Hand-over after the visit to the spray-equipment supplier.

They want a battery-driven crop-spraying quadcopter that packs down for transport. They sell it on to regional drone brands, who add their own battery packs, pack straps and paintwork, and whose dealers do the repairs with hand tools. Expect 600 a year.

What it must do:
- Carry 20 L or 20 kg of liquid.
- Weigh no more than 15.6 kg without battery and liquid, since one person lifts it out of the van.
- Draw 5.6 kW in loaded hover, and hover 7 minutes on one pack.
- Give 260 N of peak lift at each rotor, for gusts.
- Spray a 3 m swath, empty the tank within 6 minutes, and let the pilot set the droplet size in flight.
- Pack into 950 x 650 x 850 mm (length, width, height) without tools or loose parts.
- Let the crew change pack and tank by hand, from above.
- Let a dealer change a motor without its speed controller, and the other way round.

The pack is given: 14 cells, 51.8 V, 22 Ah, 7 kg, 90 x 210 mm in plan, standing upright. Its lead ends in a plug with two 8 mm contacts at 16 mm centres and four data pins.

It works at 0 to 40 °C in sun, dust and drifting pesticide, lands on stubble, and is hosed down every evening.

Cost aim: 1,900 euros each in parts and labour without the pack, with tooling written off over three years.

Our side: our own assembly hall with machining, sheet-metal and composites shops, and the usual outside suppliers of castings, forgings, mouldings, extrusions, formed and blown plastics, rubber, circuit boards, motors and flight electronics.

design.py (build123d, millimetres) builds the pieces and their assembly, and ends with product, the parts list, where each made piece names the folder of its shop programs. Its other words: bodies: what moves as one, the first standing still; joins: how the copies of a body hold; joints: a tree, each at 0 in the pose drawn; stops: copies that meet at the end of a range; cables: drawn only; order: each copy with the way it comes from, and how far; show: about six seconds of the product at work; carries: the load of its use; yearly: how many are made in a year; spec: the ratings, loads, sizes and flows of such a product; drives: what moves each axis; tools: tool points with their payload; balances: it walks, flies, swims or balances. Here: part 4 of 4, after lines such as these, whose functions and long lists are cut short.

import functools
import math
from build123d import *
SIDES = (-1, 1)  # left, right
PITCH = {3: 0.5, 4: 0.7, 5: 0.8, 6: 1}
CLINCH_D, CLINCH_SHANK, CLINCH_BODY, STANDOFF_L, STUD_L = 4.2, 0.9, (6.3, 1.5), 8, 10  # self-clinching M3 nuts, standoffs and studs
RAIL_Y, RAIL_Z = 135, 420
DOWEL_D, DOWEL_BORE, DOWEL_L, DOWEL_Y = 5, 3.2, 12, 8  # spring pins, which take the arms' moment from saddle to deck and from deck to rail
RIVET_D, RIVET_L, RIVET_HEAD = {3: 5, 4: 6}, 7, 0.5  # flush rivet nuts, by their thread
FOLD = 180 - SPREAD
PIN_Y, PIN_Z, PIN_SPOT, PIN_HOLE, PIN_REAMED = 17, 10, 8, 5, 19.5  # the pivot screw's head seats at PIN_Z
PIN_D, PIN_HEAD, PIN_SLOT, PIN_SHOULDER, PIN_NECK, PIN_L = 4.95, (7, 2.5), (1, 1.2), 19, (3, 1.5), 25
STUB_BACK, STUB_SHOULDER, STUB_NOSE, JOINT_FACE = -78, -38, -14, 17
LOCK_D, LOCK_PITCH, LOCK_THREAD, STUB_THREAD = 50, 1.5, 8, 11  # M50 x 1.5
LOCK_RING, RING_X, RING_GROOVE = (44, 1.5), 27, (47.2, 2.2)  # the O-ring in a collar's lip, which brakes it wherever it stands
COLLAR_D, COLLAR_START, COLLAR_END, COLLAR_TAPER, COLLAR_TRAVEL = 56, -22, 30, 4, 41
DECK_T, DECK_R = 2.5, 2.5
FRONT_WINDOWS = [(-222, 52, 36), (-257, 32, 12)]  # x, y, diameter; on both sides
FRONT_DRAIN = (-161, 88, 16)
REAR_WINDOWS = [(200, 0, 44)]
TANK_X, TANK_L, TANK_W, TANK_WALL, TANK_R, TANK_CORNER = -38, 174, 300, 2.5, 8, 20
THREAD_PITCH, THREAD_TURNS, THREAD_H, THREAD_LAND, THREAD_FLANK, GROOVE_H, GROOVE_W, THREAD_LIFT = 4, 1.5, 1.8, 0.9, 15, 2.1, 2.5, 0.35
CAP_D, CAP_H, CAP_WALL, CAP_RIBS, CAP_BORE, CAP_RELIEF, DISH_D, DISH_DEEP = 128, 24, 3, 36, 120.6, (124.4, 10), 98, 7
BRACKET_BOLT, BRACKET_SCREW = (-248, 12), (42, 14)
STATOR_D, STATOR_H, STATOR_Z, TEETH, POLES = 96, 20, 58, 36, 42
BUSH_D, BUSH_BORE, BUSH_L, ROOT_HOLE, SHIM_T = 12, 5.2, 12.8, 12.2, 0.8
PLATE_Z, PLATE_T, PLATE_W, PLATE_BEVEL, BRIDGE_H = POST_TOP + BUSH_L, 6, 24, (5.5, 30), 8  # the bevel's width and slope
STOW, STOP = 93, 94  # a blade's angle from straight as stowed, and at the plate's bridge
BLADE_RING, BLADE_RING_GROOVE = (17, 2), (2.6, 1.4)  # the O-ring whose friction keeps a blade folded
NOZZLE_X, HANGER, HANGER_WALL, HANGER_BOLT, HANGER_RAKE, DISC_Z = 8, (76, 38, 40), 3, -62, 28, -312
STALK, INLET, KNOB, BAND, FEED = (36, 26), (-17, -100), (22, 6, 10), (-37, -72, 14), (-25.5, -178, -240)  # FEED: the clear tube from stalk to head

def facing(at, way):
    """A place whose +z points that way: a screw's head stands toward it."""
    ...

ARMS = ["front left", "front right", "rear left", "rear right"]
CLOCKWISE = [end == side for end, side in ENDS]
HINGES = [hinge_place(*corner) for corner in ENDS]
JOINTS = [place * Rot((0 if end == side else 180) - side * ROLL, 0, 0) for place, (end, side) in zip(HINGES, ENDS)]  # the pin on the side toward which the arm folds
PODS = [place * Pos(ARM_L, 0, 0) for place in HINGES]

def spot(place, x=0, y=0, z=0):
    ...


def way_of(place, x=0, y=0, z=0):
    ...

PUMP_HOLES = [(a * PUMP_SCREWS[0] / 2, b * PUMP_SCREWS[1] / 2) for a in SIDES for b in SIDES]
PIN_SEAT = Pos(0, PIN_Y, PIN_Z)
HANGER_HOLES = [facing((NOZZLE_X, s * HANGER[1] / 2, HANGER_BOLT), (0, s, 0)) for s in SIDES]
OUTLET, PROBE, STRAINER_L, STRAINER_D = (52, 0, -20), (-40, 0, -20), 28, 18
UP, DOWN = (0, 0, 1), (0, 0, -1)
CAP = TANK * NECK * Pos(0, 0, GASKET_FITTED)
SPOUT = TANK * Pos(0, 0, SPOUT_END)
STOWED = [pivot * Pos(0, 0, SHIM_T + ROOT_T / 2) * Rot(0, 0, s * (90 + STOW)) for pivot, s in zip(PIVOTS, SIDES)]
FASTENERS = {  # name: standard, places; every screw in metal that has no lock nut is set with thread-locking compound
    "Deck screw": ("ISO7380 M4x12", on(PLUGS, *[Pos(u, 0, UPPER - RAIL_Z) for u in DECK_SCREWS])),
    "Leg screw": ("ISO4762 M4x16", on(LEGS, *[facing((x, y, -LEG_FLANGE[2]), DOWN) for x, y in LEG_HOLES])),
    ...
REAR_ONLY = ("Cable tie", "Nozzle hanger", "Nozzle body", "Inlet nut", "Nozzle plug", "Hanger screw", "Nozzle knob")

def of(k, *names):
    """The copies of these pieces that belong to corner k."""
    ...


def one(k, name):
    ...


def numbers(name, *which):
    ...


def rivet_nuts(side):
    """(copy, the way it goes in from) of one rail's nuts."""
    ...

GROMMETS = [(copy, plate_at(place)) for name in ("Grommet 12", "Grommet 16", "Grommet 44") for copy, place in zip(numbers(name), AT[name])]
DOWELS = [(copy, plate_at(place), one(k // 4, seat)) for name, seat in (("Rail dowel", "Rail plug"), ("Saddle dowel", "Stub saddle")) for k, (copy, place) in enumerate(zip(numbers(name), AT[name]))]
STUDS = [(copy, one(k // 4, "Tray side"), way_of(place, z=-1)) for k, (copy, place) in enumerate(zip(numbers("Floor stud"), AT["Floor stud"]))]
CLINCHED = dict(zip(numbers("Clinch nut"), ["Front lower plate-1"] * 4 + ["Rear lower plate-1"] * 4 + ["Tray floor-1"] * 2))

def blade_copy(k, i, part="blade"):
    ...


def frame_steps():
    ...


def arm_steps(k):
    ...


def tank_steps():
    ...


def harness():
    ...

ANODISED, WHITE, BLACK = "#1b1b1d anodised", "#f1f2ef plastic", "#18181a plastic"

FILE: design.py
MADE = {
    ("aluminium 6063-T6", ANODISED): ["Left rail", "Right rail", "Stub saddle", "Stub strap", "Pod clamp", "Nozzle hanger", "Brace"],
    ("aluminium 6063-T6", "aluminium"): ["Rail plug"], ("aluminium 6061-T6", "aluminium"): ["Bearing spacer"],
    ("aluminium 5052-H32", ANODISED): ["Front lower plate", "Rear lower plate", "Tray side", "Tray floor", "Tray strip", "Nose bracket", "Controller lid"],
    ("aluminium 6061-T6", ANODISED): ["Front upper plate", "Rear upper plate", "Deck web", "Landing loop", "Leg socket", "Controller box", "Stator carrier", "Bell cap", "Propeller hub", "Hub plate"],
    ("aluminium 7075-T6", ANODISED): ["Hinge stub", "Arm socket", "Lock collar"],
    ("structural steel S355", "#1b1b1d paint"): ["Rotor yoke"], ("stainless steel 420", "stainless steel"): ["Rotor shaft", "Hinge pin"], ("stainless steel 303", "stainless steel"): ["Blade bush"],
    ("ASA", WHITE): ["Hood", "Rear cover"], ("HDPE", "#ecedee plastic"): ["Tank"], ("PP", BLACK): ["Tank cap"], ("PC", "clear"): ["Lamp lens"], ("acetal (POM)", BLACK): ["Tank guide"],
    ("TPU", BLACK): ["Arm clip"],  # a hard grade, 72 Shore D
    ("PA6-GF30", "#232325 plastic"): ["Clockwise blade", "Counter blade", "Clockwise spar", "Counter spar", "Tee half A", "Tee half B", "Lead shroud"],
    ("rubber EPDM", "black rubber"): ["Cap gasket"], ("foam", "black rubber"): ["Foot sleeve"], ("FR4", "green plastic"): ["Distribution board"],
}


def bought(name, finish, grams, material="ABS", **more):
    return {"bought": name, "finish": finish, "material": material, "grams": grams, **more}


def threads(size, depth, places):
    return [{"male": False, "d": size, "pitch": PITCH[size], "from": list(place.position), "to": list(spot(place, z=-depth))} for place in places]


def thread(male, d, pitch, start, end):
    return [{"male": male, "d": d, "pitch": pitch, "from": list(start), "to": list(end)}]


NOSE_THREADS = threads(3, 6, [facing((s * BRACKET_SCREW[1], 0, 0), DOWN) for s in SIDES])
MOTOR, NOZZLE, CAMERA_UNIT = "frameless outer-rotor motor 9620, 100 rpm/V, 51.8 V 5 kW", "centrifugal spray nozzle with brushless motor and driver, 51.8 V 100 W", "flight camera with two lamps, 5 V 3 W"
pieces = {name: {"folder": name.lower().replace(" ", "_"), "material": material, "finish": finish} for (material, finish), names in MADE.items() for name in names}
pieces["Hinge stub"]["threads"] = thread(True, LOCK_D, LOCK_PITCH, (STUB_NOSE, 0, 0), (STUB_NOSE - STUB_THREAD, 0, 0)) + threads(4, PIN_L - PIN_SHOULDER, [PIN_SEAT * Pos(0, 0, -PIN_REAMED - 1)])
pieces["Hinge pin"]["threads"] = thread(True, 4, PITCH[4], (0, 0, -PIN_L), (0, 0, -PIN_SHOULDER - PIN_NECK[1]))
pieces["Lock collar"]["threads"] = thread(False, LOCK_D, LOCK_PITCH, (STUB_NOSE - LOCK_THREAD, 0, 0), (STUB_NOSE, 0, 0))
pieces |= {name: {"bought": standard, "finish": "blackened steel" if name in ("Pinch screw", "Tee bolt", "Clip screw") else "stainless steel"} for name, (standard, _) in FASTENERS.items()}
pieces |= {
    **{name: bought(f"spring pin ISO 8752, {DOWEL_D} x {DOWEL_L}", "stainless steel", 1.1, "stainless spring steel 301") for name in ("Rail dowel", "Saddle dowel")}, "Floor stud": {"bought": f"STUD M3x{STUD_L}"},
    "Lock ring": {"bought": "ORING {}x{}".format(*LOCK_RING)}, "Blade ring": {"bought": "ORING {}x{}".format(*BLADE_RING)},
    "Clinch nut": {"bought": "CLINCH M3"}, "Board standoff": {"bought": f"STANDOFF M3x{STANDOFF_L}"}, "Bearing outer ring": {"bought": "BEARING 6001"}, "Bearing inner ring": {"bought": "BEARING 6001"},
    "Arm tube": bought("carbon fibre tube 40 x 37, cut, drilled and notched", "#262628 plastic", 167, "carbon fibre"),
    "Stator": bought(MOTOR, "copper", 520, "electrical steel"), "Magnet ring": bought(MOTOR, "nickel", 88, "neodymium"),
    "Speed controller": bought("field-oriented speed controller 14S 51.8 V 120 A, encapsulated IPX7, with plugged leads", BLACK, 85, "FR4"),
    "Phase plug": bought("sealed and keyed panel plug, 3 poles 120 A", "#f0b020 plastic", 9, "PA6"), "Lamp": bought("LED navigation lamp 12 V 2 W", "white plastic", 6, "PC"),
    "Thrust washer": bought("washer DIN 9021 M5", "stainless steel", 1.5, "stainless steel 304"), "Blade washer": bought(f"PTFE thrust washer {ROOT_HOLE} x {PLATE_W} x {SHIM_T}", BLACK, 0.6, "PTFE"),
    "Nozzle body": bought(NOZZLE, BLACK, 310, "PA6-GF30", threads=threads(6, 10, [place * Pos(0, 0, -HANGER_WALL) for place in HANGER_HOLES])), "Spray disc": bought(NOZZLE, BLACK, 25, "acetal (POM)"),
    "Inlet nut": bought(NOZZLE, "nickel", 5, "brass C360"), "Nozzle plug": bought("waterproof inline plug and socket M12, 3 poles 5 A", BLACK, 12, "PA6"),
    "Nozzle knob": bought("slotted thumb screw M6 x 10, head 22", BLACK, 6, "stainless steel 304", threads=thread(True, 6, PITCH[6], (0, 0, 0), (0, 0, -KNOB[2]))),
    "Cable tie": bought("cable tie 4 x 200", BLACK, 1, "PA6"), "Battery pad": bought("self-adhesive rubber strip 8 x 3 x 200", "black rubber", 6, "rubber EPDM"),
    "Pump": bought("brushless diaphragm pump 5 L/min with anti-drip valve, 51.8 V 60 W", BLACK, 388, "PA6-GF30", threads=threads(4, 8, [Pos(x, y, 0) for x, y in PUMP_HOLES])),
    "Flow meter": bought("turbine flow meter 0.3 to 10 L/min, 5 V", BLACK, 40, "acetal (POM)"), "Hose tee": bought("push-fit plug-in tee 8-12-8", BLACK, 14, "acetal (POM)"),
    "Tank outlet": bought("tank outlet cap 42 x 4 with strainer, swivel elbow, self-closing 12 mm coupling and plugged 5 V empty sensor", BLACK, 60, "PP"),
    "Outlet gasket": bought("flat gasket 19 x 38.8 x 2", "black rubber", 2, "rubber EPDM"),
    **{f"Rivet nut M{size}": bought(f"flush rivet nut M{size}", "stainless steel", 0.8, "stainless steel 304", threads=threads(size, RIVET_L, [Pos()])) for size in RIVET_D},
    **{f"Grommet {hole}": bought(f"cable grommet {hole} for {DECK_T} sheet", "black rubber", hole / 15, "rubber EPDM") for hole in (FRONT_WINDOWS[1][2], FRONT_DRAIN[2], REAR_WINDOWS[0][2])},
    "Cap vent": bought("umbrella vent valve 14", "black rubber", 0.5, "silicone"),
    "Camera": bought(CAMERA_UNIT, BLACK, 62, threads=NOSE_THREADS), "Headlamp": bought(CAMERA_UNIT, "white plastic", 2, "PC"), "Radar": bought("obstacle radar 77 GHz, 5 V 2 W", "#2b2e31 plastic", 85, threads=NOSE_THREADS),
    "Blade strap": bought("hook-and-loop strap 25 x 700 with two eyelets", BLACK, 15, "PA6"), "Pod fuse": bought("board fuse 125 A, 75 V DC", "white plastic", 2, "FR4"),
    "Antenna": bought("2.4 GHz whip antenna with mount", BLACK, 18), "Flight controller": bought("flight controller with inertial unit and barometer, 5 V 3 W", "#3a3d42 paint", 87, "aluminium"),
    "Power module": bought("power module 51.8 V to 5 V 3 A", "#3a3d42 paint", 41, "aluminium"), "Receiver": bought("radio and video receiver 2.4 GHz, 5 V 2 W", BLACK, 30),
    "Satellite antenna": bought("satellite receiver with compass on its mast, 5 V", BLACK, 45),
    "Battery plug": bought("anti-spark battery connector, 8 mm contacts and 4 data pins, 180 A, 400 A peak", "#f0b020 plastic", 28, "PA6"),
    "Pod socket": bought("XT120 board socket with plug and data pins, 60 A, 120 A peak", "#f0b020 plastic", 15, "PA6"),
    "Pod joiner": bought("XT120 plug and socket, 60 A, 120 A peak", "#f0b020 plastic", 15, "PA6"), "Spray socket": bought("MR30 board socket with plug, 15 A", "#f0b020 plastic", 3, "PA6"),
    "Signal socket": bought("XH signal socket with plug", "white plastic", 1, "PA6"),
}

ARM_PIECES = ("Arm socket", "Arm tube", "Socket screw", "Pod clamp", "Pinch screw", "Lock screw", "Lamp lens", "Lamp", "Controller box", "Box screw", "Speed controller", "Controller lid",
              "Phase plug", "Lead shroud", "Shroud screw", "Lid screw", "Stator carrier", "Motor screw", "Stator", "Bearing outer ring")
ROTOR_PIECES = ("Rotor shaft", "Bearing inner ring", "Bearing spacer", "Thrust washer", "Thrust screw", "Bell cap", "Rotor yoke", "Magnet ring", "Propeller hub", "Hub screw", "Blade bush", "Blade washer", "Hub plate", "Blade bolt")
bodies = {"frame": ["Left rail-1"], "cap": ["Tank cap-1", "Cap gasket-1", "Cap vent-1"], "outlet": ["Tank outlet-1", "Outlet gasket-1"]}
joints = [{"name": name, "type": "screw", "on": "frame", "moves": name, "at": list(place.position), "axis": list(way_of(place, z=way)), "pitch": THREAD_PITCH,
           "range": [0, 360 * travel / THREAD_PITCH], "comes_out": True} for name, place, way, travel in (("cap", CAP, 1, CAP_H), ("outlet", SPOUT, -1, STRAINER_L + 4))]
joins = [["Tank-1", "Left rail-1", "rests"], ["Tank-1", "Right rail-1", "rests"],  # a drop-in tank, keyed by the guides; uncoupled and unplugged, it lifts out and bares the hood's rear screws
         ["Cap gasket-1", "Tank cap-1", "press"], ["Cap vent-1", "Tank cap-1", "snap"],
         ["Outlet gasket-1", "Tank outlet-1", "press"], *[[copy, plate, "snap"] for copy, plate in GROMMETS],
         *[[copy, ("Left rail-1", "Right rail-1")[side > 0], "crimp"] for side in SIDES for copy, _ in rivet_nuts(side)],
         *[[copy, sheet, "press"] for copy, sheet in CLINCHED.items()], *[[copy, "Rear upper plate-1", "press"] for copy in numbers("Board standoff")],
         *[[copy, held, "press"] for copy, *both_sides in DOWELS for held in both_sides], *[[copy, side, "press"] for copy, side, _ in STUDS],
         ["Hose tee-1", "Flow meter-1", "press"],  # the meter's push-fit collet grips and seals the tee's stem
         *[[name + "-1", "Front upper plate-1", "glue"] for name in ("Flight controller", "Power module", "Receiver", "Satellite antenna")],  # on foam tape, as are the joiners
         *[[copy, "Front lower plate-1", "glue"] for copy in numbers("Pod joiner")], *[[copy, "Tray floor-1", "glue"] for copy in numbers("Battery pad")],
         *[[copy, "Distribution board-1", "solder"] for copy in ["Battery plug-1", *numbers("Pod fuse"), *numbers("Pod socket"), *numbers("Spray socket"), *numbers("Signal socket")]],
         *[[one(i, "Foot sleeve"), one(i // 2, "Landing loop"), "press"] for i in range(4)],
         *[[one(i, "Tee half A"), held, "clamp"] for i in range(2) for held in ("Brace-1", one(i, "Landing loop"))]]
drives, stops = [], []
for k, name in enumerate(ARMS):
    mate, pod = ARMS[(k + 2) % 4], PODS[k]
    bodies |= {name + " arm": of(k, *ARM_PIECES) + (of(k - 2, *REAR_ONLY) if k >= 2 else []), name + " collar": of(k, "Lock collar", "Lock ring"), name + " rotor": of(k, *ROTOR_PIECES)}
    first = {mate + " rotor": 180} if k < 2 else {mate + " lock.slide": COLLAR_TRAVEL, mate + " fold": FOLD}  # on each side the front arm folds first, over the rear one
    joints += [
        {"name": name + " fold", "type": "hinge", "on": "frame", "moves": name + " arm", "at": list(spot(JOINTS[k], y=PIN_Y)), "axis": list(way_of(JOINTS[k], z=1)), "range": [0, FOLD],
         "after": {name + " lock.slide": COLLAR_TRAVEL, **first}},
        {"name": name + " lock", "type": "turn-slide", "on": name + " arm", "moves": name + " collar", "at": list(HINGES[k].position), "axis": list(way_of(HINGES[k], x=1)),
         "range": [0, COLLAR_TRAVEL], "holds_by": [one(k, "Lock ring"), one(k, "Arm socket")]},  # a union nut: six turns take it off the stub's thread, and only then does it slide
        {"name": name + " rotor", "type": "hinge", "on": name + " arm", "moves": name + " rotor", "at": list(spot(pod, z=STATOR_Z)), "axis": DOWN if CLOCKWISE[k] else UP}]
    for i, s in enumerate(SIDES):
        blade_name = f"{name} blade {i + 1}"
        ring = of(k, "Blade ring")[i]
        bodies[blade_name] = [blade_copy(k, i), blade_copy(k, i, "spar"), ring]
        joins += [[*bodies[blade_name][:2], "overmould"]]  # blades are weighed and paired within 0.3 g, and each rotor is balanced
        joints += [{"name": blade_name, "type": "hinge", "on": name + " rotor", "moves": blade_name, "at": list(spot(pod * STOWED[i])), "axis": (0, 0, -s), "range": [STOW - STOP, STOW + STOP],
                    "holds_by": [ring, of(k, "Blade washer")[2 * i + 1]]}]
        stops += [{"joint": blade_name, "at": STOW + s * STOP, "between": [blade_copy(k, i), one(k, "Hub plate")]} for s in SIDES]
    stops += [{"joint": name + " fold", "at": FOLD, "between": [one(k, "Arm tube"), one(k % 2, "Arm clip")]}]
    drives += [{"joint": name + " rotor", "by": of(k, "Stator", "Magnet ring"), "rated": 5, "peak": 11, "speed": 27000}]  # 0.095 N m an ampere
    joins += [[one(k, a), one(k, b), how] for a, b, how in (
        ("Stub strap", "Hinge stub", "clamp"), ("Arm tube", "Arm socket", "glue"), ("Pod clamp", "Arm tube", "clamp"), ("Lamp", "Lamp lens", "glue"),
        ("Phase plug", "Controller lid", "press"), ("Stator", "Stator carrier", "press"), ("Magnet ring", "Rotor yoke", "glue"), ("Rotor yoke", "Bell cap", "press"))]  # the yoke is bonded as well
    joins += [[copy, one(k, "Stator carrier"), "press"] for copy in of(k, "Bearing outer ring")]
    if k >= 2:
        bodies[name + " disc"] = of(k - 2, "Spray disc")
        joints += [{"name": name + " disc", "type": "hinge", "on": name + " arm", "moves": name + " disc", "at": list(spot(pod, NOZZLE_X, 0, DISC_Z)), "axis": UP}]
        drives += [{"joint": name + " disc", "by": of(k - 2, "Nozzle body", "Spray disc"), "rated": 0.06, "peak": 0.15, "speed": 96000}]
        joins += [[copy, one(k, "Arm tube"), "tie"] for copy in of(k - 2, "Cable tie")]


def every(part, value, arms=ARMS):
    return {f"{name} {part}": value for name in arms}


product = {
    "name": "20 L agricultural spraying quadcopter",
    "yearly": 600,
    "pieces": pieces, "bodies": bodies, "joins": joins, "joints": joints, "stops": stops, "drives": drives,
    "tools": [{"on": "Tank-1", "at": [TANK_X, 0, RAIL_Z], "payload_kg": 20}],
    "balances": True,
    # Rails: 51.8 V from a 14-cell pack, which stands in the bay with its lead in the battery plug: 115 A in hover, 400 A for a burst of full thrust. 5 V, 3 A from the power module.
    # The pack reports its current, charge and temperature by CAN on the plug's data pins; after 10 s the flight controller holds the total to the plug's lasting 180 A.
    # Pods: 51.8 V, 28 A each in hover and 100 A at full thrust, by a 125 A fuse on the board, XT120 and 10 AWG; each speed controller limits its own current and drives three phases (116 A peak) and the lamp.
    # Throttle: the front pods' leads plug into the flight controller; the rear pods' share their XT120, and go on by CAN through the board.
    # Pump (1.2 A), nozzles (2 A each) and power module (0.4 A): fused on the board, by MR30; their pulses, the flow meter's and the CAN pair share one lead to the flight controller.
    # Receiver, satellite antenna, camera, radar and empty sensor: 5 V and data from the flight controller, by a lead each; the receiver's aerial lead is coaxial.
    # The pack has its own protection and thermistor; like its strap it is sold apart and left out
    # Leads and hoses are cut 50 longer than drawn, for the fold
    # No encoders, brakes or stop button: the pilot stops the drives by radio, and cuts them by pulling the plug.
    "cables": harness(),
    "order": frame_steps() + [step for k in range(4) for step in arm_steps(k)] + tank_steps(),
    "show": [
        {"move": every("blade 1", STOW) | every("blade 2", STOW), "seconds": 0.8},
        {"move": every("rotor", 720, ARMS[:2]) | every("rotor", 900, ARMS[2:]) | every("disc", 1080, ARMS[2:]), "seconds": 2.4, "steady": True},
        {"move": every("blade 1", 0) | every("blade 2", 0) | every("lock.turn", 360) | every("lock.slide", COLLAR_TRAVEL), "seconds": 0.8},
        *[{"move": move, "seconds": seconds} for front, rear in (ARMS[::2], ARMS[1::2])  # it is folded one side after the other: with only both front arms folded, it would sit on its nozzles
          for move, seconds in (({front + " fold": FOLD}, 0.6), ({rear + " rotor": 1080}, 0.2), ({rear + " fold": FOLD}, 0.6))]],
    "carries": [{"on": ["Tank-1"], "newtons": 200}, {"on": ["Tray floor-1"], "newtons": 70}],
    "spec": {"grams": 15600, "size": [None, None, 730], "volts": 51.8, "watts": 5600,
             "flows": [{"of": "water", "bar": 0.05, "in": list(spot(CAP, z=-CAP_H)), "out": list(spot(SPOUT, OUTLET[0] - 2, 0, OUTLET[2])), "bore": 8}],
             "loads": [{"on": "Propeller hub-1", "newtons": 260, "way": UP}]},  # a rotor's peak thrust
}
